**Kick-off: 4.4 kW AC servo motor, 180 mm flange**

Our customer builds feed axes for one large machine-tool maker, which reopens its prices every year. They want a motor that drops into the present machines and drives, and that can get cheaper to build as volumes settle. It is a mid-priced product: cost counts in every choice, but not ahead of torque or life. Plan for 6,000 a year.

**Ratings.** 28.4 N m at 1,500 rpm, 71.1 N m peak, 3,000 rpm top speed. The existing drive is 400 V class and gives 16.5 A continuous and 40.5 A peak. Cogging at most 4% of rated torque, peak to peak. Rotor inertia at most 80 kg cm². Position feedback of 17 bits a turn, serial, from a 5 V supply. The drive does the stopping; no brake.

**Fit.**
- Flange 180 mm square, pilot 114.3 mm and 3.2 mm high, four 13.5 mm holes on a 200 mm circle. The M12 screws go in from the motor's side.
- Shaft end 35 mm across and 76 mm long, its tip 79 mm from the mounting face, with a 10 x 8 x 60 key and an M12 end thread.
- Receptacles MS3102A22-22P (power) and MS3102A20-29P (signal), both facing the same side.
- At most 250 mm behind the mounting face, and 165 mm from the axis on the receptacle side with dust caps on. Elsewhere, stay inside the flange's square.
- At most 26 kg.

**Loads.** 1,470 N radial anywhere on the shaft end, and 490 N axial either way. Bearings must last 20,000 hours at 1,500 rpm with both loads on, the radial one at the middle of the shaft end.

**Surroundings.** Coolant splash and chips, air up to 40 °C. No fan, since fans clog. IP67 with the plugs on, except where the shaft comes out; there it must keep out oil splash.

**Service.** A fitter must be able to take the position sensor off and put it back in the machine without aligning it again.

## Design

## What the ratings and the shaft load demand

The magnets run on a 95 mm circle over a 108 mm core, 0.0322 m² of surface. Rated torque needs 28.4 / (0.0322 × 0.0475) = 19 kPa of shear there, and the peak 46 kPa. That alone doesn't show that the motor can do without a fan: its heat balance in 40 °C air has still to be worked out.

The bearing centres are 151.5 mm apart, and the shaft tip is 100.5 mm ahead of the front one. With 1,470 N at the tip, the front bearing carries 1,470 × 252 / 151.5 = 2,445 N and the rear one 975 N.

## Four choices that set the layout

| Choice | Taken | Rejected | Why it loses |
|---|---|---|---|
| Winding | one coil on each of 12 teeth, ending 11.4 mm past the core | distributed winding, ends about 35 mm long | adds 2 × 23.6 mm: 276 mm behind the face, against 250 |
| Rotor | 95 × 108 mm | 110 × 81 mm, same torque | inertia rises by (110/95)², to about 91 kg cm², against 80 |
| Frame | extruded | pressure die-cast | 1° of draft over 156.5 mm is 2.7 mm a side, to be machined off |
| Encoder | own bearings and a coupling | disc on the motor shaft | from 20 to 90 °C the steel shaft and the aluminium housing grow 192 × 11.5e-6 × 70 = 0.15 mm apart, nearly a third of the 0.5 mm optical gap |

## Torque from the drive's 40.5 A

Eight poles of 6 mm N45SH magnets face the twelve teeth. Each coil has 21 turns of 1.8 mm wire, and four in series make a phase. That gives about 1.85 N m/A, so rated torque takes 15.4 A. Even 16.5 A is only 6.5 A/mm². Cold magnets give about 1.95 N m/A, so at 3,000 rpm the induced line voltage is up to 1.95/√3 × 314 = 354 V, which a 400 V drive can overcome at no load. Copper heat is about 3 × 15.4² × 0.2 Ω = 142 W.

Cogging repeats every 15°, so the magnets stand in three rows stepped by 5°. I estimate that this brings cogging from 8.4 to 0.82 N m.

A magnet of 47 g pulls outward with 208 N at 3,000 rpm. All 24 put 24 × 208 / 2π = 795 N into the glass band, or 29 MPa over its 0.25 × 108 mm section.

## Holding a steel core in an aluminium frame

The frame outgrows the core by 0.0019 mm/K. The core is 165.22 mm in a 165.00 mm bore, so 0.07 mm of the fit remains at 100 °C. On the 3 mm wall at the fin roots this gives about 1 MPa of pressure. At a friction of 0.15, and counting the frame as that thin all round, it holds roughly 690 N m, over nine times the peak torque. At 150 °C the frame clears the cold core by 0.28 mm, so the core drops in.

## Shaft and main bearings

The C45 shaft is most stressed in the 34.4 mm undercut by the shaft end's shoulder: 1,470 N × 76 mm gives 28 MPa in bending. Its track under the seal is induction-hardened to 55 HRC, since the lip runs there at up to 7 m/s.

The front 6209 is fixed. With the load at mid-length it sees 2,076 N radial, and 490 + 120 N axial. That is equivalent to about 2,353 N; at a catalogue rating near 32 kN it lasts about 27,900 hours.

Its seat is 0.03 mm tight cold, but about 0.03 mm loose at 90 °C. A steel liner would cure that, but only 1.75 mm of metal separates the seat from the retainer screws' holes. A steel plate therefore clamps the outer ring.

The rear 6206 slides against a 120 N wave washer. Its seat has room for a steel sleeve, so its play grows only from 0.015 mm to about 0.04 mm when hot.

## An encoder that ignores the shaft's growth

The glass disc turns on two preloaded 688 bearings. A cross-slotted PPSU disc couples it to the shaft, with slots 0.05 mm tight on their tongues for no backlash. Of three tracks, the 1,024-line one divided by 128 gives 131,072 counts, or 17 bits.

The three encoder screws are unevenly spaced, so the encoder fits one way only. So does the coupling: each slot ends short of the disc's rim, and its tongue is cut short at that end. In open slots a tongue could go back half a turn out. With eight poles that is two whole electrical cycles, so the motor would still run, but the axis's zero would shift.

A 3 mm pin in the rear bracket locates the encoder's body, which could otherwise turn 0.4 / 35 rad = 0.65° in its 3.4 mm screw holes. With 0.02 mm of play at the pin and 0.03 mm at the pilot, (0.02 + 0.03) / 35 rad = 0.08° is left.

## Coolant out, leads in

Each bracket has an O-ring of 1.5 mm cord in a 1.2 mm gap, a squeeze of a fifth. Flat gaskets seal the cover, the pedestal and both receptacles, and bonded seals sit under the retainer screws. At the shaft, a fluoroelastomer lip runs at 7 m/s at top speed.

The power receptacle stands on a pedestal, which gives the 3.4 mm leads room to turn at a 10.3 mm radius. They pass through a plastic bush in the frame's window. The earth lead has its own lug on a bare pad. Behind the encoder board, the signal harness makes one spare loop so that the cover can be lifted and unplugged.

## Pieces, materials and processes

| Pieces | Material | Process, and what it asks |
|---|---|---|
| Frame | aluminium 6063-T6 | extruded, bored, tapped; constant section |
| Front bracket | aluminium A356 | gravity die-cast, for its solid 18 mm flange corners; turned |
| Rear bracket, cover, pedestal, encoder body | aluminium A380 | pressure die-cast with draft; fits machined |
| Stator and rotor laminations | M400-50A, 0.5 mm | progressive stamping, bonding varnish |
| Insulators, lead bush | PBT-GF30 | injection-moulded |
| Slot liners | PET | die-cut, folded |
| Coils | copper | wound on open teeth |
| Shaft | C45 | turned, milled, induction-hardened under the seal, ground |
| Bearing sleeve | S355 | turned from tube, knurled |
| Bearing retainer | S355 | stamped, tapped, plated |
| Balance rings | aluminium 6061-T6 | turned |
| Encoder spindle, spacer; disc hub | stainless 303; 430 | turned |
| Coupling disc | PPSU | turned, slots milled |
| Encoder board | FR4 | etched, soldered |
| Gaskets; labels | NBR; PET | die-cut |
| Dust caps | TPE | injection-moulded |

Bought, among others: magnets, band, bearings, seals, circlip, wave washer, screws, receptacles, code disc and lamp. The bearings and seals are standard sizes, which helps in price talks.

## Building it and opening it again

1. Wind the teeth singly, close them into a ring, join the coils and varnish. Lower the ring into the hot frame over a pin that clocks it.
2. Fit bush, earth lug, pedestal and power receptacle. Crimp the phase leads from the open rear end.
3. Build the rotor with the front bearing and bracket, guide it in and bolt up.
4. Press the encoder's pin into the rear bracket. Add the bracket, shaft seal, coupling, encoder and cover.

To service the encoder, remove four cover screws, the plug and three encoder screws. Its pilot is centred 0.5 mm before the tongue meets the coupling, so it can be refitted unseen. If the tongue is half a turn out, the encoder stands about 3 mm off its seat, and the fitter draws it back and turns its spindle.

## Check against the brief

| Target | Verdict |
|---|---|
| 28.4 N m at 1,500 rpm within 16.5 A | not shown: the 15.4 A is an estimate with 7% to spare. Losses and winding temperature must be worked out; torque and temperature rise to be tested in 40 °C air |
| 71.1 N m within 40.5 A | not shown yet: with magnets at 100 °C a 105 mm core would give an estimated 70.3 N m, 0.8 short, and the 108 mm one gives 70.3 × 108 / 105 = 72.3 N m; that is under 2% to spare on an estimate, so a hot test at 40.5 A must settle the length |
| 3,000 rpm on 400 V | expected at no load, with 354 V induced at most; under load the winding's inductance takes voltage too, which must be worked out, and the torque left at that speed is to be tested |
| Cogging 4% | estimated 2.9%; to be tested |
| Inertia 80 kg cm² | met, about 68 |
| 17 bits, serial, 5 V | 17 bits expected, with 131,072 counts. The serial link and the 5 V supply are open: the board's circuit isn't in the model yet and must be designed, and the buyer must tell us which protocol the present drive reads; signals to be tested |
| Flange, shaft, receptacles | met: flange 180 mm, pilot 114.29 x 3.2 mm, four 13.5 mm holes on 200 mm; shaft end 35 x 76 mm, tip at 79 mm, with the key and thread asked for; both receptacles as named, facing one way; the frame stays 13.7 mm from the M12 screws' axes, and a socket head needs 9 mm |
| 250 mm behind the face | met, 229 mm |
| 165 mm on the receptacle side | met, 146 mm with caps |
| Inside the square elsewhere | met, frame 177 mm |
| 26 kg | met, about 23 kg |
| Shaft loads | met: tripled for the undercut's notch, 28 MPa in bending becomes 84 MPa, against a fatigue strength of roughly 250 MPa for C45; peak torque adds only 9 MPa of shear, and the axial load 0.5 MPa |
| 20,000 hours | rating life about 27,900; the grease life of the sealed bearings when hot must be worked out from their maker's data, and a longer-lived grease ordered if it falls short; it is also to be tested |
| IP67 and oil splash | to be tested |
| Sensor refitted without aligning | met with the same encoder: the coupling engages one way only at both tongues, and the pin holds the body within 0.08°, or about 0.002 mm on a feed screw of 10 mm lead. A new encoder needs its offset stored |
| Cost | not costed; pieces and tools must be priced at 6,000 a year, and the savings of later years with them |

Trade-offs, and what they leave open:
- Changing the power receptacle means taking off the rear bracket, because the pedestal has no room for spare loops of lead. No pin locates that bracket, so it can go back turned by 1 / 91 rad = 0.63° in its 11 mm screw holes: it needs a pin to the frame, or the encoder's offset must be stored again.
- The encoder sits on a bracket at about 90 °C without a thermal break, so its electronics and their plug are bought in grades for 105 °C; the common JST PH plug stops at 85 °C. If the bracket proves hotter than those grades allow, a thermal break must be added.
- Disc, scanning chip and lamp are a matched set from one source. The chip's pins and output level, the power insert's pin layout and the size of the encoder's plug must be checked against their data sheets before release.
- The PET liners limit how hot the winding may run, to about 130 °C. If its temperature comes out higher, they must change to aramid.

design.py (build123d, millimetres) builds the pieces and their assembly, and ends with product, the parts list, where each made piece names the folder of its shop programs. Its other words: bodies: what moves as one, the first standing still; joins: how the copies of a body hold; joints: a tree, each at 0 in the pose drawn; cables: drawn only; order: each copy with the way it comes from, and how far; show: about six seconds of the product at work; stands: false if it is held, hung or bolted down; mounted: what a wall, door or bench holds; carries: the load of its use; yearly: how many are made in a year; spec: the ratings, loads, sizes and flows of such a product; drives: what moves each axis; tools: tool points with their payload. Part 1 of 3:

FILE: design.py
"""AC servo motor, 4.4 kW, 28.4 N m at 1500 rpm, 400 V class, 180 mm flange, 17-bit optical encoder.

Pieces on the motor's axis are built along z, which runs back from the mounting face; y is up.
A name that ends in _AT is a depth behind the mounting face.
"""
import math
from functools import cache

from build123d import *


STOCK, FRONT_STOCK = 0.5, 1  # on the machined faces of the pressure die castings, and of the gravity-cast front bracket
DRAFT = 1
GASKET_T, GASKET_SET = 1, 0.8  # as cut, and as clamped

# Flange: the 180 mm square servo flange, with its 114.3 mm (4.5 inch) pilot and four M12 clearance holes on a 200 mm circle
FLANGE, FLANGE_R, FLANGE_T = 180, 30, 18
SEAT_H, SEAT_BLEND = 1, 1  # the frame's seat stands proud of the flange's cast corners
PILOT_D, PILOT_H, PILOT_FACE_D, PILOT_LEDGE = 114.29, 3.2, 106, 0.6
SEAM_W, SEAM_DEEP = 2.5, 2.5  # the ring seam between the pocketed face and the pilot's rim
MOUNT_PCD, MOUNT_D = 200, 13.5
RELIEF_IN, RELIEF_OUT, RELIEF_DEEP = 124, 156, 0.5
DISH_OUT, DISH_IN, DISH_H = 75, 71, 0.5
POCKET_IN, POCKET_OUT, POCKET_ARC, POCKET_OFF, POCKET_DEEP = 41, 49.5, 29, 19, 3.5
FRONT_WEB, FRONT_HUB_D, RIB_T, RIBS = 5.5, 96, 4, 8
RETAINER_PCD, RETAINER_T, RETAINER_IN, RETAINER_OUT, RETAINER_EAR = 94, 5, 77, 98, 7
RETAINER_SINK, RETAINER_SINK_D, RETAINER_PINCH = 6.5, 9.5, 0.25

# Frame
FRAME_W, TAB_W, CORNER_X = 177, 110, 67  # over all, between the relieved corners, where a corner's slope ends
FRAME_AT, FRAME_L = FLANGE_T + SEAT_H, 156.5
FIN_STEP, FIN_T, FIN_ROOT_D, FIN_GAPS = 4.5, 2, 171, range(-7, 5)
REED_PITCH, REED_W, REED_DEEP = 1.5, 1, 0.4
LAND_W, FURROW_W, FURROW_DEEP = 56, 4, 2.5
BLOCK_GROOVES = (39, 47)
BOLT_PCD, BOLT_ANGLE, BOLT_CORE, BOLT_THREAD = 182, 30, 8.5, 26
BOLT_SINK, BOLT_SINK_D = 10.5, 17.5
EXTRUDED_BORE, REGISTER_D, REGISTER_L = 162.5, 165.4, 7
SPIGOT_D, SPIGOT_IN, SPIGOT_L = REGISTER_D - 0.01, 155, 5.5  # H7/j6, which holds both bearings in line; the bolts draw a tight one home
ORING_FREE, ORING_D, ORING_CORD, ORING_GROOVE, ORING_LAND = 160, 163, 1.5, 2, 1.5  # stretched 2% onto its groove's root
WINDOW_W, WINDOW_L, WINDOW_R, WINDOW_AT = 16, 11, 4, 162.5  # for the phase leads
BUSH_WALL, BUSH_COLLAR, BUSH_PLAY = 1, 1.2, 0.15  # lines the window
EARTH_AT, EARTH_PAD_W, EARTH_PAD_L, EARTH_PAD_DEEP = 137, 10, 12, 0.3  # the lug's seat, milled flat and masked from the paint
PIN_AT, PIN_D, PIN_L, PIN_HOLE = 128, 4, 8, 3.97  # pressed in first; a groove of the core runs over it and clocks the core

# Rear bracket
REAR_AT, REAR_T, REAR_WEB = FRAME_AT + FRAME_L, 6.5, 4
PAD_H, PAD_FROM, BOSS_H, EDGE_R = 3, 35.5, 6, 1.5
JACK_ANGLE, JACK_D, MOUTH_BEVEL = 60, 6, 0.5
REAR_HUB_D, REAR_HUB_AT = 76, 164
SLEEVE_D, SLEEVE_PLAY = 65, 0.015

# Encoder cover
BODY_L = 229
BOSS_AT = REAR_AT + REAR_T + BOSS_H
COVER_AT = BOSS_AT + GASKET_SET
COVER_L, COVER_D, COVER_WALL = BODY_L - COVER_AT, 83, 3
FOOT_T, FOOT_D, FOOT_W, FOOT_EAR, FOOT_HEEL = 6.2, 98, 101, 33, 24
FOOT_PCD, FOOT_ANGLE = 106, 58
NECK_W, NECK_TOP, NECK_ROOF, NECK_RIB = 40.5, 66, 4, (11, 56)
COVER_FIN_STEP, COVER_FIN_T, COVER_FIN_FLAT, COVER_FIN_SHORT, COVER_FIN_BLEND = 10, 2.5, 49, 45.3, 0.8

# Pedestal
PEDESTAL_AT, PEDESTAL_W, PEDESTAL_TOP_W, PEDESTAL_KNEE, PEDESTAL_H, KNEE_R = 149.5, 52, 41.5, 11, 25.2, 12
WELL_D, WELL_FLOOR, WELL_SLOT, PEDESTAL_WALL, PEDESTAL_SCREWS = 35, 3, 16, 3, (24, 9)

# Receptacles, MIL-DTL-5015: flange, hole spacing, coupling thread, rear body; and the height, dome and grip of their dust caps
POWER = dict(flange=41.3, holes=31.75, thread=34.9, rear=31.5, cap=27, dome=9.5, grip=0.6)  # MS3102A22-22P
SIGNAL = dict(flange=38.1, holes=29.4, thread=31.75, rear=28.5, cap=23.6, dome=7.5, grip=0.25)  # MS3102A20-29P
SIGNAL_AT, SHELL_T, BARREL_H, SHELL_REAR, CUP_L, POWER_PINS = 209, 2.5, 19, 7, 5, 11
CAP_WALL, CAP_TAPER = 1.6, 0.25
RATING_LABEL, ENCODER_LABEL, APPROVAL_LABEL, LABEL_T = (26, 38), (26, 37), (17, 8.5), 0.2
RATING_LABEL_AT, ENCODER_LABEL_UP, APPROVAL_LABEL_UP = 64, 6, 57.5
VOLTAGE_LABEL, VOLTAGE_LABEL_UP = (11, 24), 7.5  # on the pedestal's slope, above its knee

# Stator: twelve wound teeth
STATOR_D, STATOR_BORE = 165, 97
SHRINK_FIT = 0.22  # the frame goes on at 150 C; at 100 C it is still 0.07 tight, which keeps the segments shut and holds roughly 690 N m
SQUEEZE = 0.07  # the frame isn't drawn stretched; instead each segment is placed so far in, and its butt joints and its back share the interference
CORE_AT, CORE_L, LAMINATION_T = 48, 108, 0.5  # a core of 105 would miss the peak torque by 1% when hot
LAYERS = round(CORE_L / LAMINATION_T)
TEETH, TOOTH_W, TIP_W, TIP_Y, TIP_ROOT, YOKE_Y = 12, 17, 22, 48.5, 51, 70.5
TONGUE_R, TONGUE_PCD, PEG_D, PEG_Y, BACK_GROOVE = 1.5, 156, 3, 77, 2.2
LINER_T, LINER_CUFF, SADDLE_H, CHEEK_T, CHEEK_H = 0.25, 3, 5, 1.4, 8.5
WIRE_D, WIRE_PITCH, LAYER_PITCH, WIRE_BEND, COIL_TURNS = 1.8, 2.2, 2.25, 3.1, (8, 8, 5)
TAIL_Y = 76

# Rotor: eight poles
POLES, MAGNET_ROWS, MAGNET_T, MAGNET_ARC = 8, 3, 6, 38
PACK_L, MAGNET_PLAY = CORE_L / MAGNET_ROWS, 0.3  # a pack is stacked to length within half a sheet
MAGNET_L = PACK_L - MAGNET_PLAY  # +0/-0.1, so that even on the shortest pack it clears the next packs' ribs and the balance rings
SKEW = 360 / math.lcm(TEETH, POLES) / MAGNET_ROWS  # from row to row: the three rows' cogging cancels to 0.8 N m peak to peak, under 3% of the rated torque
ROTOR_D, BAND_T, ROTOR_BORE = 95, 0.25, 50
ROTOR_CORE_D = ROTOR_D - 2 * MAGNET_T
RING_D, RING_T, RING_BORE = 94, 5, ROTOR_BORE - 0.04  # aluminium: still 0.035 tight at 110 C

# Shaft; the end is a 35 mm one with a DIN 6885 key and an M12 thread behind a 60 degree centre
END_D, END_L, TIP_AT, END_THREAD = 35, 76, -79, 25
KEY_W, KEY_H, KEY_L, KEYWAY_DEEP, KEY_ANGLE = 10, 8, 60, 5, -27
KEYWAY_W = KEY_W - 0.04  # P9, the tight seat
FRONT_BEARING, FRONT_BEARING_AT = (45, 85, 19), 12  # 6209
REAR_BEARING, REAR_BEARING_AT = (30, 62, 16), 165  # 6206
SEAL_D, SEAL_W, SEAL_DEEP = 62, 8, 8.3  # DIN 3760
SCREW_SEAL = (9, 5.1, 1)  # under the heads of the retainer screws
CIRCLIP_T, CIRCLIP_GROOVE, CIRCLIP_SLOT = 1.75, 42.5, 1.85  # DIN 471
WAVE_H, COLLAR_D, SHOULDER_D = 2.8, 54, 37
BEARING_FIT, CORE_FIT = 0.01, 0.05
FRONT_SEAT_D = FRONT_BEARING[1] - 0.03  # N7, as for a fixed bearing in aluminium; the bracket goes on warm
UNDERCUT_W, UNDERCUT_DEEP = 2, 0.3

# Encoder and its coupling
COUPLING_D, COUPLING_L, COUPLING_AT, DRIVE_W, DRIVE_H, DRIVE_LEAD, COUPLING_FLOAT = 14, 9, 184.3, 4, 3.5, 0.5, 0.3
SLOT_END, SLOT_END_D, DRIVE_END = 2.5, 5, 3.4  # each slot ends in a bore short of the rim, and its tongue ends in that bore: they engage one way only
ENCODER_D, ENCODER_T, ENCODER_PCD = 76, 3, 70
ENCODER_PILOT, ENCODER_PILOT_L, ENCODER_LEAD = 40, 5, 0.8  # the pilot centres the encoder before its tongue meets the coupling
ENCODER_SCREW_ANGLES = (90, 210, 320)  # uneven, so that it fits one way round only and its stored offset to the poles stays true
ENCODER_PIN, ENCODER_PIN_ANGLE, ENCODER_PIN_OUT = (3, 8), 150, 2.5  # in the rear bracket; it keeps the encoder's body from turning in its screw holes
ENCODER_PIN_HOLE, ENCODER_PIN_DEEP, ENCODER_PIN_SLOT = 2.97, 6.5, 3.02  # the slot is radial, since the pilot does the centring
SPINDLE_BEARING, SPINDLE_BEARING_AT, TOWER_LIP = (8, 16, 5), 196, 2  # 688
SPACER_D, SPACER_BORE, SPACER_L = 15.9, 14, 3
DISC_D, DISC_BORE, DISC_T, DISC_AT, TRACK_R, TRACK_LINES = 39, 13, 1, 213.5, 17.5, (1023, 1024, 992)
SCANNER_H, SCANNER_GAP = 0.9, 0.5
DISC_PLAY = 0.2  # on its hub, to centre it in
HUB_D, HUB_T, HUB_NOSE, SPINDLE_END_AT = 24, 2, 10.4, 215
LAMP_AT, LAMP_H, LAMP_CAN, LAMP_FLANGE = 205, 5, 4.7, 5.4  # TO-46
BOARD_D, BOARD_T, BOARD_AT, POST_PCD, POST_D = 66, 1.6, DISC_AT + DISC_T + SCANNER_GAP + SCANNER_H, 57, 7
POST_ANGLE, HEADER_PLACE, LAMP_PADS_X = 60, (4, 22), 28

FRONT_SEAT_END = FRONT_BEARING_AT + FRONT_BEARING[2]
WAVE_AT = REAR_BEARING_AT + REAR_BEARING[2]
SPACER_AT = SPINDLE_BEARING_AT + SPINDLE_BEARING[2]
HUB_AT = SPACER_AT + SPACER_L + SPINDLE_BEARING[2]
TOP = FRAME_W / 2
EARTH_UP = TOP - EARTH_PAD_DEEP
PEDESTAL_UP = TOP + GASKET_SET
POWER_UP = PEDESTAL_UP + PEDESTAL_H + GASKET_SET
SIGNAL_UP = NECK_TOP + GASKET_SET
BASE = (Align.CENTER, Align.CENTER, Align.MIN)


def polar(radius, angle):
    return radius * math.cos(math.radians(angle)), radius * math.sin(math.radians(angle))


def bolt_circle(diameter, count, first):
    return [polar(diameter / 2, first + k * 360 / count) for k in range(count)]


def square(width, length=None):
    return [(i * width / 2, j * (length or width) / 2) for i, j in ((1, 1), (-1, 1), (-1, -1), (1, -1))]


BOLTS = bolt_circle(BOLT_PCD, 4, BOLT_ANGLE)
MOUNT_HOLES = bolt_circle(MOUNT_PCD, 4, 45)
RETAINER_HOLES = bolt_circle(RETAINER_PCD, 4, 45)
JACK_HOLES = bolt_circle(BOLT_PCD, 2, JACK_ANGLE)
FOOT_HOLES = bolt_circle(FOOT_PCD, 4, FOOT_ANGLE)
ENCODER_HOLES = [polar(ENCODER_PCD / 2, angle) for angle in ENCODER_SCREW_ANGLES]
ENCODER_PIN_PLACE = polar(ENCODER_PCD / 2, ENCODER_PIN_ANGLE)
POSTS = bolt_circle(POST_PCD, 3, POST_ANGLE)
PEDESTAL_HOLES = square(*PEDESTAL_SCREWS)
TAP_DRILL = {3: 2.5, 4: 3.3, 5: 4.2, 6: 5, 10: BOLT_CORE, 12: 10.2}
M3_THREAD, M3_DRILL, END_DRILL = 7, 8, 31  # depths of blind holes


def half_section(points):
    """The section of a round piece from (radius, z) points, to revolve about z; a third number rounds that corner."""
    with BuildSketch(Plane.XZ) as section:
        with BuildLine():
            Polyline(*[point[:2] for point in points], close=True)
        make_face()
        for r, z, radius in (point for point in points if len(point) == 3):
            fillet(section.vertices().sort_by_distance((r, z))[0], radius)
    return section.sketch


def blind_thread(size, thread=M3_THREAD, drilled=M3_DRILL):
    """The room of a blind tapped hole that runs from z = 0 toward -z and ends in the drill's point."""
    core = TAP_DRILL[size] / 2
    with BuildPart() as hole:
        revolve(half_section([(0, 0), (size / 2, 0), (size / 2, -thread), (core, -thread), (core, -drilled), (0, -drilled - 0.6 * core)]), Axis.Z)
    return hole.part


def cored_lead():
    """The tapered core of an M3 hole, which the tap drill opens up."""
    with BuildPart() as lead:
        Cone(0.7, 1.05, M3_THREAD - 1, align=(Align.CENTER, Align.CENTER, Align.MAX))
    return lead.part


# ---------------------------------------------------------------- housing

def cross_outline(corner):
    """The square with four relieved corners that frame and rear bracket share."""
    quarter = [(TOP, TAB_W / 2), (CORNER_X, TAB_W / 2), (TAB_W / 2, CORNER_X), (TAB_W / 2, TOP)]
    with BuildSketch() as outline:
        Polygon(*[Vector(p).rotate(Axis.Z, 90 * k) for k in range(4) for p in quarter], align=None)
        fillet(outline.vertices(), corner)
    return outline.sketch


def fin_gap(k):
    """The gap between two radial fins, with a round root."""
    first, second = k * FIN_STEP, (k + 1) * FIN_STEP
    flank = lambda angle, radius, side: Vector(radius, side * FIN_T / 2).rotate(Axis.Z, angle)
    with BuildSketch() as gap:
        Polygon(flank(first, FIN_ROOT_D / 2, 1), flank(first, FLANGE * 0.7, 1), flank(second, FLANGE * 0.7, -1), flank(second, FIN_ROOT_D / 2, -1), align=None)
        fillet(gap.vertices().sort_by(Axis.X)[:2], 1.5)
    return gap.sketch


def reeds(start, end, margin):
    """Fine vee grooves along the edge from start to end; the metal lies to its left."""
    start, end = Vector(start), Vector(end)
    along = (end - start).normalized()
    count = int(((end - start).length - 2 * margin) / REED_PITCH) + 1
    middle = Location((start + end) / 2, math.degrees(math.atan2(along.Y, along.X)))
    with BuildSketch() as grooves:
        with Locations(middle):
            with GridLocations(REED_PITCH, 0, count, 1):
                Polygon((-REED_W / 2, -0.1), (REED_W / 2, -0.1), (REED_W / 2, 0), (0, REED_DEEP), (-REED_W / 2, 0), align=None)
    return grooves.sketch


@cache
def frame_section():
    """The extruded section; it repeats after half a turn, so the underside is like the top"""
    tab, strip = TAB_W / 2, LAND_W / 2 + FURROW_W
    with BuildSketch() as section:
        add(cross_outline(0.8))
        with PolarLocations(0, 2):
            add([fin_gap(k) for k in FIN_GAPS], mode=Mode.SUBTRACT)
        fillet([v for v in section.vertices() if abs(abs(v.X) - TOP) < 1e-6 and abs(v.Y) < tab - 1], 0.6)
        with PolarLocations(0, 4):
            add([reeds((TOP - 2, tab), (CORNER_X, tab), 1.5), reeds((CORNER_X, tab), (tab, CORNER_X), 1.5), reeds((tab, CORNER_X), (tab, TOP), 2)], mode=Mode.SUBTRACT)
        with PolarLocations(0, 2):
            add([reeds((tab - 7, TOP), (strip, TOP), 1.2), reeds((-strip, TOP), (7 - tab, TOP), 1.2)], mode=Mode.SUBTRACT)
            with Locations(*[(side * (LAND_W + FURROW_W) / 2, TOP) for side in (1, -1)]):
                Trapezoid(FURROW_W, FURROW_DEEP, 68, rotation=180, align=(Align.CENTER, Align.MIN), mode=Mode.SUBTRACT)
            with Locations(*[(TOP, up) for up in BLOCK_GROOVES]):
                Circle(1, mode=Mode.SUBTRACT)
        Circle(EXTRUDED_BORE / 2, mode=Mode.SUBTRACT)
        with Locations(*BOLTS):
            Circle(BOLT_CORE / 2, mode=Mode.SUBTRACT)
    return section.sketch


# Bores as (radius, z), from the mouth inward. The core stops on the step at the end of the rear one.
# Both registers take their last cut together, on a mandrel in the shrunk-in core; here the bare frame has them at size
FRAME_FRONT_BORE = [(REGISTER_D / 2 + 0.5, 0), (REGISTER_D / 2, 1), (REGISTER_D / 2, REGISTER_L), (EXTRUDED_BORE / 2 - 0.5, REGISTER_L + 2)]
FRAME_REAR_BORE = [(REGISTER_D / 2 + 0.5, FRAME_L), (REGISTER_D / 2, FRAME_L - 1), (REGISTER_D / 2, CORE_AT + CORE_L - FRAME_AT + 2),
                   (STATOR_D / 2, CORE_AT + CORE_L - FRAME_AT + 1), (STATOR_D / 2, CORE_AT - FRAME_AT), (EXTRUDED_BORE / 2 - 0.5, CORE_AT - FRAME_AT)]
FRAME_TOP_HOLES = [(x, PEDESTAL_AT - FRAME_AT + y) for x, y in PEDESTAL_HOLES] + [(0, EARTH_AT - FRAME_AT)]


def bore_section(points):
    return half_section([(0, points[0][1]), *points, (0, points[-1][1])])


def window(wider=0.0):
    with BuildSketch() as opening:
        RectangleRounded(WINDOW_W + 2 * wider, WINDOW_L + 2 * wider, WINDOW_R + wider)
    return opening.sketch


def make_frame():
    top = Plane((0, TOP, 0), x_dir=(1, 0, 0), z_dir=(0, -1, 0))
    with BuildPart() as frame:
        extrude(frame_section(), FRAME_L)
        for bore in (FRAME_FRONT_BORE, FRAME_REAR_BORE):
            revolve(bore_section(bore), Axis.Z, mode=Mode.SUBTRACT)
        with Locations(*[(x, y, z) for x, y in BOLTS for z in (0, FRAME_L - BOLT_THREAD)]):
            Cylinder(10 / 2, BOLT_THREAD, align=BASE, mode=Mode.SUBTRACT)
        with BuildSketch(top):
            with Locations((0, WINDOW_AT - FRAME_AT)):
                add(window())
            with Locations(*FRAME_TOP_HOLES):
                Circle(4 / 2)
            with Locations((0, PIN_AT - FRAME_AT)):
                Circle(PIN_HOLE / 2)
        extrude(amount=10, mode=Mode.SUBTRACT)
        with BuildSketch(top):
            with Locations((0, EARTH_AT + EARTH_PAD_L / 2 - FRAME_AT)):
                SlotCenterToCenter(EARTH_PAD_L, EARTH_PAD_W, rotation=90)
        extrude(amount=EARTH_PAD_DEEP, mode=Mode.SUBTRACT)
    return frame.part


def spigot_profile(face, way):
    """A bracket's spigot with its O-ring groove as (radius, z), from its free end to the face that the frame bears on."""
    r, groove = SPIGOT_D / 2, face + way * ORING_LAND
    return [(r - 0.5, face + way * SPIGOT_L), (r, face + way * (SPIGOT_L - 0.8)), (r, groove + way * ORING_GROOVE), (ORING_D / 2, groove + way * ORING_GROOVE),
            (ORING_D / 2, groove), (r, groove), (r, face)]


def turned_away(points, reach, beyond):
    """All that lies outside a turned outline: out to the radius reach, and on to the level beyond."""
    return half_section([(points[0][0], beyond), *points, (reach, points[-1][1]), (reach, beyond)])


def sector(inner, outer, arc, corner=0):
    """A piece of a ring, centred on +x."""
    with BuildSketch() as shape:
        Polygon((0, 0), polar(2 * outer, -arc / 2), polar(2 * outer, arc / 2), align=None)
        Circle(outer, mode=Mode.INTERSECT)
        Circle(inner, mode=Mode.SUBTRACT)
        if corner:
            fillet(shape.vertices(), corner)
    return shape.sketch


CORNER_REACH = FLANGE * 0.7
FRONT_HUB_END = FRONT_SEAT_END - RETAINER_PINCH
FRONT_PILOT = [(DISH_IN / 2, -PILOT_H), (PILOT_FACE_D / 2, -PILOT_H), (PILOT_FACE_D / 2 + PILOT_LEDGE, PILOT_LEDGE - PILOT_H),
               (PILOT_D / 2 - 0.5, PILOT_LEDGE - PILOT_H), (PILOT_D / 2, PILOT_LEDGE + 0.5 - PILOT_H), (PILOT_D / 2, 0)]
FRONT_SEAL_BORE = [(SEAL_D / 2 + 0.6, -1), (SEAL_D / 2, 0.7), (SEAL_D / 2, SEAL_DEEP), (SEAL_D / 2 - 2, SEAL_DEEP), (SEAL_D / 2 - 2, FRONT_BEARING_AT - 1)]
FRONT_BEARING_BORE = [(FRONT_SEAT_D / 2 + 0.5, FRONT_HUB_END), (FRONT_SEAT_D / 2, FRONT_HUB_END - 0.8), (FRONT_SEAT_D / 2, FRONT_BEARING_AT), (RETAINER_IN / 2 - 1, FRONT_BEARING_AT)]


@cache
def flange_corners():
    """What the back of the flange lacks at its corners, beside the frame's seat."""
    tab, slope, beyond = TAB_W / 2, CORNER_X, FLANGE / 2 + 10
    with BuildPart() as corners:
        with BuildSketch(Plane.XY.offset(FRAME_AT + FRONT_STOCK)) as outline:
            with PolarLocations(0, 4):
                Polygon((slope, tab), (beyond, tab), (beyond, beyond), (tab, beyond), (tab, slope), align=None)
            fillet(outline.vertices(), 3)
        extrude(amount=-SEAT_H - FRONT_STOCK, taper=10 * DRAFT)
        fillet(corners.edges().group_by(Axis.Z)[0], SEAT_BLEND)
    return corners.part


@cache
def front_bracket_casting():
    stock = FRONT_STOCK
    back, hub, seat, seal = FRAME_AT + stock, FRONT_HUB_END + stock, FRONT_BEARING[1] / 2 - stock, SEAL_D / 2 - stock
    rim, shoulder, lip = SPIGOT_D / 2 + stock, FRONT_BEARING_AT + stock, SEAL_DEEP - stock
    seam, seam_floor = PILOT_FACE_D / 2, SEAM_DEEP - PILOT_H
    with BuildPart() as casting:
        with BuildSketch(Plane.XY.offset(back)):
            RectangleRounded(FLANGE, FLANGE, FLANGE_R)
        extrude(amount=-back - stock, taper=DRAFT)
        fillet(casting.edges().group_by(Axis.Z)[0], 2)
        add(flange_corners(), mode=Mode.SUBTRACT)
        Hole(SPIGOT_D / 2 - 2)
        revolve(half_section([
            (seal + 0.1, -DISH_H), (DISH_IN / 2, -DISH_H), (DISH_OUT / 2 + 0.6, -PILOT_H - stock), (seam - 0.1, -PILOT_H - stock),
            (seam + 0.2, seam_floor, 0.8), (seam + SEAM_W - 0.2, seam_floor, 0.8), (seam + SEAM_W, PILOT_LEDGE - PILOT_H - stock),
            (PILOT_D / 2 + stock, PILOT_LEDGE - PILOT_H - stock), (PILOT_D / 2 + stock + 0.1, -stock, 0.6),
            (RELIEF_IN / 2 - 0.2, -stock), (RELIEF_IN / 2 + 0.2, RELIEF_DEEP), (RELIEF_OUT / 2 - 0.2, RELIEF_DEEP), (RELIEF_OUT / 2 + 0.2, -stock),
            (rim + 0.2, -stock), (rim + 0.2, back), (rim, back + SPIGOT_L), (SPIGOT_IN / 2, back + SPIGOT_L),
            (SPIGOT_IN / 2 - 0.7, FRONT_WEB, 3), (FRONT_HUB_D / 2 + 0.9, FRONT_WEB, 3),
            (FRONT_HUB_D / 2, hub), (seat + 0.2, hub), (seat - 0.4, shoulder, 1), (RETAINER_IN / 2, shoulder), (RETAINER_IN / 2 - 0.5, FRONT_WEB - 1, 1.2),
            (seal + 5, FRONT_WEB - 1, 1.2), (seal + 4.6, lip + 2.5), (seal - 1.9, lip + 2.5), (seal - 2.1, lip), (seal - 0.3, lip, 0.8)]), Axis.Z)
        with BuildSketch(Plane.XY.offset(FRONT_WEB - 1)):
            with PolarLocations((FRONT_HUB_D + SPIGOT_IN) / 4, RIBS):
                Rectangle((SPIGOT_IN - FRONT_HUB_D) / 2 + 4, RIB_T + 1)
        extrude(amount=FLANGE_T - FRONT_WEB + 4, taper=2 * DRAFT)
        with Locations(*[(x, y, FRONT_WEB - 1) for x, y in bolt_circle(RETAINER_PCD + 2, 4, 45)]):
            Cone(5.6, 4.9, hub - FRONT_WEB + 1, align=BASE)  # bosses for the retainer screws
        with BuildSketch(Plane.XY.offset(-PILOT_H - stock)):
            for side in (1, -1):
                with PolarLocations(0, 4, side * POCKET_OFF):
                    add(sector(POCKET_IN, POCKET_OUT, POCKET_ARC, 1.8))
        extrude(amount=POCKET_DEEP + stock, taper=8, mode=Mode.SUBTRACT)
        with Locations(*[(x, y, -stock) for x, y in MOUNT_HOLES]):
            Cone(MOUNT_D / 2 - 1, MOUNT_D / 2 - 1.8, FLANGE_T + 2 * stock, align=BASE, mode=Mode.SUBTRACT)
        with Locations(*[(x, y, -stock) for x, y in BOLTS]):
            Cone(BOLT_SINK_D / 2 - 1, BOLT_SINK_D / 2 - 1.6, BOLT_SINK, align=BASE, mode=Mode.SUBTRACT)
            Cone(5, 4, back + stock, align=BASE, mode=Mode.SUBTRACT)
    return casting.part


def make_front_bracket():
    spigot = spigot_profile(FRAME_AT, 1)
    with BuildPart() as bracket:
        add(front_bracket_casting())
        revolve(turned_away(FRONT_PILOT, CORNER_REACH, -2 * PILOT_H), Axis.Z, mode=Mode.SUBTRACT)
        revolve(turned_away([(0, FRONT_HUB_END), (SPIGOT_IN / 2 - 3, FRONT_HUB_END), (SPIGOT_IN / 2 - 3, spigot[0][1]), *spigot], CORNER_REACH, CORE_AT), Axis.Z, mode=Mode.SUBTRACT)
        for bore in (FRONT_SEAL_BORE, FRONT_BEARING_BORE):
            revolve(bore_section(bore), Axis.Z, mode=Mode.SUBTRACT)
        with Locations(Plane.YX):
            with Locations(*[(y, x) for x, y in MOUNT_HOLES]):
                Hole(MOUNT_D / 2)
            with Locations(*[(y, x) for x, y in BOLTS]):
                CounterBoreHole(11 / 2, BOLT_SINK_D / 2, BOLT_SINK)
            with Locations(*[(y, x, PILOT_H) for x, y in RETAINER_HOLES]):
                CounterBoreHole(5.5 / 2, RETAINER_SINK_D / 2, RETAINER_SINK)
    return bracket.part


def foot_outline(neck):
    """The pinwheel foot of the encoder cover, with or without the neck."""
    with BuildSketch() as foot:
        Circle(FOOT_D / 2)
        with PolarLocations(0, 4):
            Polygon((0, -FOOT_EAR), (FOOT_W / 2, -FOOT_EAR), (FOOT_W / 2, FOOT_HEEL), (0, FOOT_HEEL), align=None)
        if neck:
            Rectangle(NECK_W + 0.5, NECK_TOP, align=(Align.CENTER, Align.MIN))
        fillet(foot.vertices(), 1.5)
    return foot.sketch


REAR_FACE = REAR_T + BOSS_H
REAR_HUB_END = REAR_HUB_AT - REAR_AT
REAR_FLOOR = WAVE_AT + WAVE_H - REAR_AT
SLEEVE_R, SLEEVE_L = (REAR_BEARING[1] + SLEEVE_PLAY) / 2, REAR_FLOOR - REAR_HUB_END
SLEEVE_BORE = [(SLEEVE_R + 0.5, 0), (SLEEVE_R, 0.8), (SLEEVE_R, SLEEVE_L)]
REAR_BEARING_BORE = [*[(r, REAR_HUB_END + z) for r, z in SLEEVE_BORE], (ENCODER_PILOT / 2, REAR_FLOOR), (ENCODER_PILOT / 2, REAR_FACE + 1)]


def make_bearing_sleeve():
    """The rear bearing's seat, knurled outside to key it in the casting."""
    # It is cast in with stock, and bored with the bracket's spigot in one chucking; here it comes at size
    with BuildPart() as sleeve:
        Cylinder(SLEEVE_D / 2, SLEEVE_L, align=BASE)
        revolve(bore_section(SLEEVE_BORE), Axis.Z, mode=Mode.SUBTRACT)
    return sleeve.part


@cache
def rear_bracket_casting():
    rim, seat, hub, web = SPIGOT_D / 2 + STOCK, SLEEVE_D / 2, REAR_HUB_END - STOCK, REAR_T - REAR_WEB
    floor, back = REAR_FLOOR - STOCK, REAR_FACE + STOCK
    with BuildPart() as pads:
        with BuildSketch(Plane.XY.offset(-STOCK)):
            with PolarLocations(0, 4):
                with Locations((CORNER_X, PAD_FROM)):
                    RectangleRounded(TOP - CORNER_X, TAB_W / 2 - PAD_FROM, 2, align=Align.MIN)
        extrude(amount=REAR_T + PAD_H + STOCK, taper=DRAFT)
        fillet(pads.edges().group_by(Axis.Z)[-1], 1)
    with BuildPart() as hollow:
        revolve(half_section([(REAR_HUB_D / 2, hub), (REAR_HUB_D / 2 + 0.7, REAR_FLOOR, 1.5), (FOOT_D / 2 - 5, REAR_FLOOR, 1.5), (FOOT_D / 2 - 4.5, web, 1.5),
                              (SPIGOT_IN / 2 - 0.5, web, 1.5), (SPIGOT_IN / 2, -SPIGOT_L - STOCK), (SPIGOT_IN / 2, hub)]), Axis.Z)
        with BuildSketch(Plane.XY.offset(web - 1)) as cores:  # the boss is cored out under its flats and under the neck
            with PolarLocations(0, 4):
                with Locations((FOOT_W / 2 - REAR_WEB + 0.5, FOOT_HEEL - REAR_WEB)):
                    Rectangle(FOOT_W / 5, FOOT_HEEL + FOOT_EAR - 3 * REAR_WEB - 1, align=Align.MAX)
            Circle(REAR_HUB_D / 2 + 2, mode=Mode.SUBTRACT)
            with Locations((0, FOOT_D / 2 - 5)):
                Rectangle(NECK_W - 2 * REAR_WEB, NECK_TOP - FOOT_D / 2 + 5 - REAR_WEB, align=(Align.CENTER, Align.MIN))
            fillet(cores.vertices(), 1.5)
        extrude(amount=REAR_FLOOR - web + 1, taper=4 * DRAFT)
        with BuildSketch(Plane.XY.offset(REAR_FLOOR + 1)):
            with PolarLocations((REAR_HUB_D + SPIGOT_IN) / 4, RIBS):
                Rectangle((SPIGOT_IN - REAR_HUB_D) / 2 + 4, RIB_T)
        extrude(amount=-REAR_FLOOR - 2, taper=3 * DRAFT, mode=Mode.SUBTRACT)
    with BuildPart() as casting:
        with BuildSketch(Plane.XY.offset(-STOCK)):
            add(cross_outline(2))
        extrude(amount=REAR_T + STOCK, taper=DRAFT)
        fillet(casting.edges().group_by(Axis.Z)[-1], EDGE_R)
        add(pads.part)
        fillet([e for e in casting.edges(Select.NEW) if e.center().Z > REAR_T - EDGE_R], EDGE_R)
        with BuildSketch(Plane.XY.offset(REAR_T)):
            add(foot_outline(neck=True))
        extrude(amount=BOSS_H + STOCK, taper=1.5 * DRAFT)
        plate = casting.faces().filter_by(Plane.XY).filter_by_position(Axis.Z, REAR_T - 0.1, REAR_T + 0.1)[0]
        fillet(plate.inner_wires()[0].edges(), EDGE_R)
        revolve(half_section([(0, -STOCK), (rim + 0.2, -STOCK), (rim, -SPIGOT_L - STOCK), (REAR_HUB_D / 2 + 4, -SPIGOT_L - STOCK), (REAR_HUB_D / 2 + 4, hub), (0, hub)]), Axis.Z)
        add(hollow.part, mode=Mode.SUBTRACT)
        revolve(bore_section([(seat + 0.1, hub), (seat, REAR_HUB_END), (seat, REAR_FLOOR), (SLEEVE_R, REAR_FLOOR), (SLEEVE_R, floor), (ENCODER_PILOT / 2 - 0.4, floor),
                              (ENCODER_PILOT / 2 - 0.8, back)]), Axis.Z, mode=Mode.SUBTRACT)
        with Locations(*[(x, y, back) for x, y in FOOT_HOLES + ENCODER_HOLES]):
            add(cored_lead(), mode=Mode.SUBTRACT)
        with Locations(*[(x, y, -STOCK) for x, y in BOLTS]):
            Cone(4.6, 5.2, REAR_T + PAD_H + STOCK, align=BASE, mode=Mode.SUBTRACT)
    return casting.part


def make_rear_bracket():
    spigot = spigot_profile(0, -1)
    with BuildPart() as bracket:
        add(rear_bracket_casting())
        revolve(turned_away([(0, REAR_HUB_END), (SPIGOT_IN / 2 - 3, REAR_HUB_END), (SPIGOT_IN / 2 - 3, spigot[0][1]), *spigot], CORNER_REACH, -2 * REAR_FACE), Axis.Z, mode=Mode.SUBTRACT)
        revolve(bore_section(REAR_BEARING_BORE), Axis.Z, mode=Mode.SUBTRACT)
        split(bisect_by=Plane.XY.offset(REAR_FACE), keep=Keep.BOTTOM)
        with Locations(*BOLTS):
            Hole(11 / 2)
        with Locations(*[(x, y, REAR_T) for x, y in JACK_HOLES]):
            CounterSinkHole(JACK_D / 2, JACK_D / 2 + MOUTH_BEVEL, counter_sink_angle=90)  # for the screws that jack the bracket off
        with Locations((0, 0, REAR_FACE)):
            CounterSinkHole(ENCODER_PILOT / 2, ENCODER_PILOT / 2 + MOUTH_BEVEL, counter_sink_angle=90)
        with Locations((*ENCODER_PIN_PLACE, REAR_FACE)):
            Cylinder(ENCODER_PIN_HOLE / 2, ENCODER_PIN_DEEP, align=(Align.CENTER, Align.CENTER, Align.MAX), mode=Mode.SUBTRACT)
        with Locations(*[(x, y, REAR_FACE) for x, y in FOOT_HOLES + ENCODER_HOLES]):
            add(blind_thread(3), mode=Mode.SUBTRACT)
    return bracket.part


def cup_outline(inset=0.0):
    """The encoder cover's cup and neck at the foot; inset gives the room inside."""
    with BuildSketch() as cup:
        Circle(COVER_D / 2 - inset)
        if inset:
            Rectangle(NECK_W - 2 * inset, NECK_RIB[1], align=(Align.CENTER, Align.MIN))
            Rectangle(2 * NECK_RIB[0], NECK_TOP - NECK_ROOF, align=(Align.CENTER, Align.MIN))
        else:
            Rectangle(NECK_W, NECK_TOP + STOCK + 0.5, align=(Align.CENTER, Align.MIN))
        fillet(cup.vertices(), 2.4 if inset == 0 else 1.5)
    return cup.sketch


@cache
def cover_fin(tip):
    """A tapered fin along +x, with a sloping end and a round corner."""
    root = COVER_D / 2 - 2
    with BuildPart() as fin:
        with BuildSketch(Plane.XY.offset(FOOT_T - 1)):
            with Locations(((root + tip) / 2 - 0.5, 0)):
                RectangleRounded(tip - root + 1, COVER_FIN_T, 1)
        extrude(amount=COVER_L - FOOT_T + 1, taper=0.8)
        with BuildSketch(Plane.XZ) as side:
            Polygon((root, 0), (tip + 0.5, 0), (tip, COVER_L - 0.3 - 0.1 * (tip - root)), (root, COVER_L - 0.3), align=None)
            fillet(side.vertices().group_by(Axis.Y)[1], 2.5)
        extrude(amount=COVER_FIN_T, both=True, mode=Mode.INTERSECT)
    return fin.part


def cover_fins():
    """(angle, tip radius): five long fins toward each side and downward, short ones between them."""
    fins = []
    for angle in range(130, 411, COVER_FIN_STEP):
        off = abs((angle + 45) % 90 - 45)
        fins.append((angle, COVER_FIN_FLAT / math.cos(math.radians(off)) if off <= 2 * COVER_FIN_STEP else COVER_FIN_SHORT))
    return fins


@cache
def encoder_cover_casting():
    with BuildPart() as casting:
        with BuildSketch(Plane.XY.offset(-STOCK)):
            add(cup_outline())
        extrude(amount=COVER_L + STOCK, taper=DRAFT)
        fillet(casting.edges().group_by(Axis.Z)[-1], 1)
        with BuildSketch(Plane.XY.offset(-STOCK)):
            add(foot_outline(neck=False))
        extrude(amount=FOOT_T + STOCK, taper=1.5 * DRAFT)
        add([cover_fin(tip).rotate(Axis.Z, angle) for angle, tip in cover_fins()])
        fillet([e for e in casting.edges(Select.NEW) if e.length > COVER_L / 2], COVER_FIN_BLEND)
        with BuildSketch(Plane.XY.offset(-STOCK)):
            add(cup_outline(COVER_WALL))
        extrude(amount=COVER_L + STOCK - COVER_WALL, taper=1.2 * DRAFT, mode=Mode.SUBTRACT)
    return casting.part


NECK_HOLE, NECK_HOLE_DEEP = SIGNAL["rear"] + 1, NECK_TOP - NECK_RIB[1] + 2


def make_encoder_cover():
    neck = Plane((0, NECK_TOP, SIGNAL_AT - COVER_AT), x_dir=(1, 0, 0), z_dir=(0, 1, 0))
    with BuildPart() as cover:
        add(encoder_cover_casting())
        split(bisect_by=Plane.XY, keep=Keep.TOP)
        split(bisect_by=neck, keep=Keep.BOTTOM)
        with Locations(*FOOT_HOLES):
            Hole(3.4 / 2)
        with Locations(neck):
            Hole(NECK_HOLE / 2, NECK_HOLE_DEEP)
            with Locations(*square(SIGNAL["holes"])):
                add(blind_thread(3), mode=Mode.SUBTRACT)
    return cover.part


KNEE_X = PEDESTAL_W / 2 - (PEDESTAL_KNEE + STOCK) * math.tan(math.radians(DRAFT))
PEDESTAL_SLOPE = math.degrees(math.atan2(KNEE_X - PEDESTAL_TOP_W / 2, PEDESTAL_H - PEDESTAL_KNEE))


@cache
def pedestal_casting():
    with BuildPart() as casting:
        with BuildSketch(Plane.XY.offset(-STOCK)):
            Rectangle(PEDESTAL_W, PEDESTAL_W)
        extrude(amount=PEDESTAL_KNEE + STOCK, taper=DRAFT)
        extrude(casting.faces().sort_by(Axis.Z)[-1], PEDESTAL_H + STOCK - PEDESTAL_KNEE, taper=PEDESTAL_SLOPE)
        fillet(casting.edges().filter_by(Plane.XY).group_by(Axis.Z)[1], KNEE_R)
        fillet([e for e in casting.edges() if abs(e.tangent_at(0).Z) > 0.5], 1.5)
        with Locations((0, 0, WELL_FLOOR)):
            Cone(WELL_D / 2 - 0.6, WELL_D / 2, PEDESTAL_H + STOCK - WELL_FLOOR, align=BASE, mode=Mode.SUBTRACT)
        with BuildSketch(Plane.XY.offset(WELL_FLOOR)):
            Circle(WELL_D / 2 - 0.6)
            Rectangle(WELL_SLOT, WELL_D, mode=Mode.INTERSECT)
        extrude(amount=-WELL_FLOOR - STOCK, taper=3 * DRAFT, mode=Mode.SUBTRACT)
        inner = PEDESTAL_W / 2 - PEDESTAL_WALL - 0.5
        with BuildSketch(Plane.XY.offset(-STOCK)) as pocket:  # the corners are cored from below
            Rectangle(2 * inner, 2 * inner)
            Circle(WELL_D / 2 + PEDESTAL_WALL - 0.5, mode=Mode.SUBTRACT)
            Rectangle(PEDESTAL_W, WELL_SLOT, mode=Mode.SUBTRACT)
            Rectangle(WELL_SLOT, PEDESTAL_W, mode=Mode.SUBTRACT)
            fillet(pocket.vertices(), 1.2)
        extrude(amount=PEDESTAL_KNEE + 4, taper=2.5 * DRAFT, mode=Mode.SUBTRACT)
        with Locations(*[(x, y, PEDESTAL_H + STOCK) for x, y in square(POWER["holes"])]):
            add(cored_lead(), mode=Mode.SUBTRACT)
    return casting.part


def make_pedestal():
    with BuildPart() as pedestal:
        add(pedestal_casting())
        split(bisect_by=Plane.XY, keep=Keep.TOP)
        split(bisect_by=Plane.XY.offset(PEDESTAL_H), keep=Keep.BOTTOM)
        with Locations(*PEDESTAL_HOLES):
            Hole(4.5 / 2, WELL_FLOOR + 0.1)
        with Locations(*[(x, y, PEDESTAL_H) for x, y in square(POWER["holes"])]):
            add(blind_thread(3), mode=Mode.SUBTRACT)
    return pedestal.part


def make_cover_gasket():
    with BuildPart() as gasket:
        with BuildSketch():
            add(foot_outline(neck=True))
            add(cup_outline(COVER_WALL), mode=Mode.SUBTRACT)
            with Locations(*FOOT_HOLES):
                Circle(3.4 / 2, mode=Mode.SUBTRACT)
        extrude(amount=GASKET_T)
    return gasket.part


def make_pedestal_gasket():
    with BuildPart() as gasket:
        with BuildSketch():
            RectangleRounded(PEDESTAL_W, PEDESTAL_W, 1.5)
            RectangleRounded(WELL_SLOT - 2.6, WELL_D + 1, 2, mode=Mode.SUBTRACT)
            with Locations((0, PEDESTAL_AT - WINDOW_AT)):
                add(window(BUSH_COLLAR + 0.3), mode=Mode.SUBTRACT)
            with Locations(*PEDESTAL_HOLES):
                Circle(4.4 / 2, mode=Mode.SUBTRACT)
        extrude(amount=GASKET_T)
    return gasket.part


BUSH_L, COLLAR_T = TOP - REGISTER_D / 2, GASKET_SET - 0.1


def make_lead_bush():
    """Keeps the phase leads off the window's edges; the pedestal traps its collar."""
    with BuildPart() as bush:
        extrude(window(BUSH_COLLAR), COLLAR_T)
        extrude(window(-BUSH_PLAY), -BUSH_L, taper=DRAFT)
        with BuildSketch(Plane.XY.offset(COLLAR_T)):
            add(window(-BUSH_PLAY - BUSH_WALL))
        extrude(amount=-COLLAR_T - BUSH_L, taper=DRAFT, mode=Mode.SUBTRACT)
        fillet(bush.faces().sort_by(Axis.Z)[-1].inner_wires()[0].edges(), 0.6)
    return bush.part


def receptacle_gasket(size, width):
    with BuildPart() as gasket:
        with BuildSketch():
            RectangleRounded(width, width, 2)
            Circle(size["rear"] / 2 + 0.3, mode=Mode.SUBTRACT)
            with Locations(*square(size["holes"])):
                Circle(3.2 / 2, mode=Mode.SUBTRACT)
        extrude(amount=GASKET_T)
    return gasket.part


def make_power_gasket():
    return receptacle_gasket(POWER, PEDESTAL_TOP_W)


def make_signal_gasket():
    return receptacle_gasket(SIGNAL, NECK_W - 1.5)


def dust_cap(size):
    """A soft domed cap with a pip; its drafted skirt grips the end of the coupling thread."""
    mouth = size["thread"] / 2
    with BuildPart() as cap:
        for wall, taper, mode in ((CAP_WALL, CAP_TAPER, Mode.ADD), (0, size["grip"], Mode.SUBTRACT)):
            crown, shoulder = size["cap"] - CAP_WALL + wall, mouth + wall - taper
            with BuildSketch(Plane.XZ) as section:
                with BuildLine():
                    Polyline((0, crown), (0, 0), (mouth + wall, 0), (shoulder, crown - 2))
                    RadiusArc((shoulder, crown - 2), (0, crown), -shoulder ** 2 / 4 - 1)
                make_face()
                fillet(section.vertices().group_by(Axis.Y)[1], size["dome"] - CAP_WALL + wall)
            revolve(axis=Axis.Z, mode=mode)
        with Locations((0, 0, size["cap"] - 0.2)):
            Cone(3.2, 0.9, 1.2, align=BASE)
    return cap.part


def make_power_cap():
    return dust_cap(POWER)


def make_signal_cap():
    return dust_cap(SIGNAL)


def label(size, corner):
    with BuildPart() as film:
        with BuildSketch():
            RectangleRounded(*size, corner)
        extrude(amount=LABEL_T)
    return film.part


def make_rating_label():
    return label(RATING_LABEL, 1.5)


def make_encoder_label():
    return label(ENCODER_LABEL, 1.5)


def make_approval_label():
    return label(APPROVAL_LABEL, 0.5)


def make_voltage_label():
    return label(VOLTAGE_LABEL, 3.5)


# ---------------------------------------------------------------- stator

HALF_PITCH = 180 / TEETH
SLOT_FILLET = 0.5
TIP_SLOPE = math.degrees(math.atan2(TIP_ROOT - TIP_Y, (TIP_W - TOOTH_W) / 2))


@cache
def stator_segment():
    """A T of yoke and tooth on +y, with a tongue on one edge, a groove on the other, a hole for the insulator's peg,
    and in its back a groove for the winding fixture and the core's pin."""
    edge = math.tan(math.radians(HALF_PITCH))
    side = [(TIP_W / 2, STATOR_BORE / 2 - 4), (TIP_W / 2, TIP_Y), (TOOTH_W / 2, TIP_ROOT), (TOOTH_W / 2, YOKE_Y), (YOKE_Y * edge, YOKE_Y), (TOP * edge, TOP)]
    with BuildSketch() as segment:
        Polygon(*side, *[(-x, y) for x, y in reversed(side)], align=None)
        fillet([v for v in segment.vertices() if abs(abs(v.X) - TOOTH_W / 2) < 1e-6], SLOT_FILLET)
        Circle((STATOR_D + SHRINK_FIT) / 2, mode=Mode.INTERSECT)
        Circle(STATOR_BORE / 2, mode=Mode.SUBTRACT)
        with Locations(polar(TONGUE_PCD / 2, 90 + HALF_PITCH)):
            Circle(TONGUE_R)
        with Locations(polar(TONGUE_PCD / 2, 90 - HALF_PITCH)):
            Circle(TONGUE_R + 0.05, mode=Mode.SUBTRACT)
        with Locations((0, PEG_Y)):
            Circle(PEG_D / 2, mode=Mode.SUBTRACT)
        with Locations((0, STATOR_D / 2)):
            Rectangle(PIN_D + 0.1, 2 * BACK_GROOVE, mode=Mode.SUBTRACT)
    return segment.sketch


def make_stator_lamination():
    with BuildPart() as lamination:
        extrude(stator_segment(), LAMINATION_T)
    return lamination.part


FIRST_LAYER_X = TOOTH_W / 2 + LINER_T + WIRE_D / 2 + 0.05
FIRST_TURN_Y = YOKE_Y - LINER_T - WIRE_D / 2 - 0.1
FIRST_LAYER_Z = SADDLE_H + WIRE_D / 2 + 0.05
END_TAIL_Z = CHEEK_H + WIRE_D / 2

def make_tooth_insulator():
    """Caps one end of a tooth: a cored saddle between two cheeks, a notch for the starting tail, and a foot with a peg on the yoke."""
    inner, outer, foot = FIRST_TURN_Y - COIL_TURNS[0] * WIRE_PITCH - WIRE_D / 2 - 0.1, YOKE_Y - LINER_T, 1.5
    with BuildPart() as insulator:
        with BuildSketch():
            with Locations((0, (inner + outer) / 2)):
                Rectangle(TOOTH_W, outer - inner + 1)
        extrude(amount=SADDLE_H, taper=DRAFT)
        fillet(insulator.edges().filter_by(Axis.Y).group_by(Axis.Z)[-1], WIRE_BEND - WIRE_D / 2)
        with BuildSketch():
            with Locations((0, inner - CHEEK_T / 2), (0, outer + CHEEK_T / 2)):
                RectangleRounded(TOOTH_W - 0.2, CHEEK_T, 0.4)
        extrude(amount=CHEEK_H, taper=DRAFT)
        with BuildSketch(Plane.XY.offset(CHEEK_H)):
            with Locations((0, outer + CHEEK_T / 2)):
                Rectangle(2 * WIRE_BEND + 0.4, 2 * CHEEK_T)
        extrude(amount=SADDLE_H - CHEEK_H, taper=2 * DRAFT, mode=Mode.SUBTRACT)
        with BuildSketch():
            Polygon((-TOOTH_W / 2 + 1, outer + 0.5), (TOOTH_W / 2 - 1, outer + 0.5), (PEG_D, PEG_Y + PEG_D), (-PEG_D, PEG_Y + PEG_D), align=None)
        extrude(amount=foot, taper=2 * DRAFT)
        with BuildSketch():
            with Locations((0, (inner + outer) / 2)):
                RectangleRounded(TOOTH_W - 2 * CHEEK_T - 0.4, outer - inner, 0.8)
        extrude(amount=SADDLE_H - CHEEK_T, taper=2 * DRAFT, mode=Mode.SUBTRACT)
        fillet([e for e in insulator.edges().filter_by(Plane.XY) if abs(e.center().Z - SADDLE_H + CHEEK_T) < 1e-6], 0.7)
        with Locations((0, PEG_Y, 0)):
            Cone(PEG_D / 2 - 0.15, PEG_D / 2 - 0.05, 2, align=(Align.CENTER, Align.CENTER, Align.MAX))
    return insulator.part


LINER_L = CORE_L + 2 * LINER_CUFF
LINER_BACK, LINER_FLAP = 10, 19.4  # its legs: under the yoke, and back up the middle of the slot
CURL_R, CURL_ANGLE = 2.6, 180 - HALF_PITCH  # round the coil's inner edge, lying on the tooth's tip
CURL_Y = TIP_ROOT + CURL_R * math.tan(math.radians(90 - TIP_SLOPE) / 2)


def make_slot_liner():
    """Wraps one side of a coil, on the +x flank of a tooth. The two flaps in a slot part its two phases and close its mouth;
    the cuffs stand past both ends of the core, for creepage."""
    # The flap stands open while the tooth is wound, and is then folded over the coil; here it comes folded
    with BuildPart() as liner:
        with BuildSketch():
            with BuildLine():
                faces = []
                for inset in (0, LINER_T):
                    x, y = TOOTH_W / 2 + inset, YOKE_Y - inset
                    FilletPolyline((TOOTH_W / 2 + LINER_BACK, y), (x, y), (x, CURL_Y), radius=SLOT_FILLET - inset)
                    curl = JernArc((x, CURL_Y), (0, -1), CURL_R - inset, CURL_ANGLE)
                    flap = Line(curl @ 1, curl @ 1 + (curl % 1) * LINER_FLAP)
                    faces.append(((TOOTH_W / 2 + LINER_BACK, y), flap @ 1))
                for ends in zip(*faces):
                    Line(*ends)
            make_face()
        extrude(amount=LINER_L / 2, both=True)
    return liner.part


def coil_corners():
    """The wire's corners with their bend radii, from the starting tail to the last one; z = 0 is the core's middle.
    A turn moves on by one wire at the front of the tooth; a layer climbs onto the one before at the rear."""
    end, row = CORE_L / 2, 0
    corners = [((0, TAIL_Y, end + FIRST_LAYER_Z), 0), *[((x, FIRST_TURN_Y, end + FIRST_LAYER_Z), WIRE_BEND) for x in (0, FIRST_LAYER_X)]]
    for layer, turns in enumerate(COIL_TURNS):
        x, z, bend = (size + layer * LAYER_PITCH for size in (FIRST_LAYER_X, end + FIRST_LAYER_Z, WIRE_BEND))
        for turn in range(turns):
            y, y_next = (FIRST_TURN_Y - k * WIRE_PITCH for k in (row, row + (-1) ** layer))
            if layer or turn:
                rear = z if turn else z - LAYER_PITCH
                corners += [((-x if turn else LAYER_PITCH - x, y, rear), bend if turn else bend - LAYER_PITCH), ((x, y, rear), bend if turn else bend - LAYER_PITCH)]
            corners += [((x, y, -z), bend), ((-x, y_next, -z), bend)]
            row += (-1) ** layer
    return corners + [((-x, y_next, end + END_TAIL_Z), WIRE_BEND), ((-x, TAIL_Y, end + END_TAIL_Z), 0)]


def make_coil():
    """21 turns of 1.8 mm wire in three layers. Four in series give 1.85 N m an ampere, at 6 A/mm2 under the rated load."""
    # The copper is drawn bare; enamel, glass serving and varnish fill the pitch
    corners = [(Vector(point), radius) for point, radius in coil_corners()]
    with BuildPart() as coil:
        with BuildLine() as path:
            start = corners[0][0]
            for (before, _), (corner, radius), (after, _) in zip(corners, corners[1:], corners[2:]):
                come, go = (corner - before).normalized(), (after - corner).normalized()
                setback = radius * math.tan(math.radians(come.get_angle(go)) / 2)
                Line(start, corner - come * setback)
                TangentArc(corner - come * setback, start := corner + go * setback, tangent=come)
            Line(start, corners[-1][0])
        with BuildSketch(Plane(corners[0][0], z_dir=(0, -1, 0))):
            Circle(WIRE_D / 2)
        sweep(path=path.wire())
    return coil.part


# ---------------------------------------------------------------- rotor

# The core is three packs, one for each row of magnets. While it goes onto the shaft, two pins of the press fixture pass through all three,
# in each through another pair of holes, which sets the skew.
ROW_SKEWS = (-SKEW, 0, SKEW)
PACK_TURNS = (-360 / POLES - SKEW, 0, 360 / POLES + SKEW)
ROTOR_HOLES = [place for turn in PACK_TURNS for place in bolt_circle((ROTOR_BORE + ROTOR_CORE_D) / 2, 2, -turn)]
ROTOR_HOLE_D, MAGNET_RIB = 5, (4.8, 1)


@cache
def rotor_disc():
    """A ring with a rib between each two magnets, and holes for the stacking pins."""
    with BuildSketch() as disc:
        Circle(ROTOR_CORE_D / 2)
        with PolarLocations(ROTOR_CORE_D / 2, POLES, 180 / POLES):
            Rectangle(2 * MAGNET_RIB[1], MAGNET_RIB[0])
        Circle(ROTOR_BORE / 2, mode=Mode.SUBTRACT)
        with Locations(*ROTOR_HOLES):
            Circle(ROTOR_HOLE_D / 2, mode=Mode.SUBTRACT)
    return disc.sketch


def make_rotor_lamination():
    with BuildPart() as lamination:
        extrude(rotor_disc(), LAMINATION_T)
    return lamination.part


def make_magnet():
    with BuildPart() as magnet:
        extrude(sector(ROTOR_CORE_D / 2 + 0.03, ROTOR_D / 2, MAGNET_ARC), MAGNET_L)
    return magnet.part


def ring(outer, inner, height, bevel=0.0):
    with BuildPart() as tube:
        Cylinder(outer / 2, height, align=BASE)
        Hole(inner / 2)
        if bevel:
            chamfer(tube.edges().filter_by(GeomType.CIRCLE), bevel)
    return tube.part


def make_magnet_band():
    return ring(ROTOR_D + 2 * BAND_T, ROTOR_D, CORE_L)


RING_BEVEL = 0.5


def make_balance_ring():
    return ring(RING_D, RING_BORE, RING_T, RING_BEVEL)


SHOULDER_AT = TIP_AT + END_L
CIRCLIP_AT = FRONT_BEARING_AT - CIRCLIP_SLOT
COLLAR_END, CORE_SEAT_END = CORE_AT - RING_T, CORE_AT + CORE_L + RING_T + 1.5
JOURNAL_END, DRIVE_AT = WAVE_AT + 1, COUPLING_AT - COUPLING_FLOAT
END_R, FRONT_R, REAR_R = (END_D + 0.005) / 2, (FRONT_BEARING[0] + BEARING_FIT) / 2, (REAR_BEARING[0] + BEARING_FIT) / 2
CORE_R = (ROTOR_BORE + CORE_FIT) / 2
# (radius, from, to) of the ground seats, and where their undercuts begin
SHAFT_SEATS = [(END_R, TIP_AT, SHOULDER_AT - UNDERCUT_W), (FRONT_R, SHOULDER_AT, FRONT_SEAT_END - UNDERCUT_W),
               (CORE_R, COLLAR_END + UNDERCUT_W, CORE_SEAT_END), (REAR_R, REAR_BEARING_AT + UNDERCUT_W, JOURNAL_END)]
SHAFT_UNDERCUTS = [(END_R, SHOULDER_AT - UNDERCUT_W), (FRONT_R, FRONT_SEAT_END - UNDERCUT_W), (CORE_R, COLLAR_END), (REAR_R, REAR_BEARING_AT)]
CENTRE_D, END_MOUTH = 2.5, 14  # of the centre holes in the tongue and in the tip
# Outlines as (radius, z), from each end to the collar
SHAFT_FRONT = [(END_R - 1, TIP_AT), (END_R, TIP_AT + 1), (END_R, SHOULDER_AT), (FRONT_R - 1, SHOULDER_AT), (FRONT_R, SHOULDER_AT + 2),
               (FRONT_R, FRONT_SEAT_END), (COLLAR_D / 2 - 0.5, FRONT_SEAT_END), (COLLAR_D / 2, FRONT_SEAT_END + 0.5), (COLLAR_D / 2, COLLAR_END)]
SHAFT_REAR = [(COUPLING_D / 2 - 0.3, DRIVE_AT + DRIVE_H), (COUPLING_D / 2, DRIVE_AT + DRIVE_H - 0.3), (COUPLING_D / 2, JOURNAL_END), (REAR_R - 0.6, JOURNAL_END),
              (REAR_R, JOURNAL_END - 1), (REAR_R, REAR_BEARING_AT), (SHOULDER_D / 2, REAR_BEARING_AT), (SHOULDER_D / 2, CORE_SEAT_END),
              (CORE_R - 0.6, CORE_SEAT_END), (CORE_R, CORE_SEAT_END - 1.2), (CORE_R, COLLAR_END), (COLLAR_D / 2, COLLAR_END)]


def drive_tongue_flats():
    """What is milled from a round end that begins at z = 0, to leave a tongue along x with a lead-in on each flank, cut short at its +x end."""
    flank = DRIVE_W / 2
    with BuildPart() as flats:
        with BuildSketch(Plane.YZ):
            Polygon((flank - DRIVE_LEAD, 0), (COUPLING_D, 0), (COUPLING_D, DRIVE_H), (flank, DRIVE_H), (flank, DRIVE_LEAD), align=None)
            mirror(about=Plane.YZ)
        extrude(amount=COUPLING_D, both=True)
        with Locations((DRIVE_END, 0, 0)):
            Box(COUPLING_D, COUPLING_D, DRIVE_H, align=(Align.MIN, Align.CENTER, Align.MIN))
    return flats.part
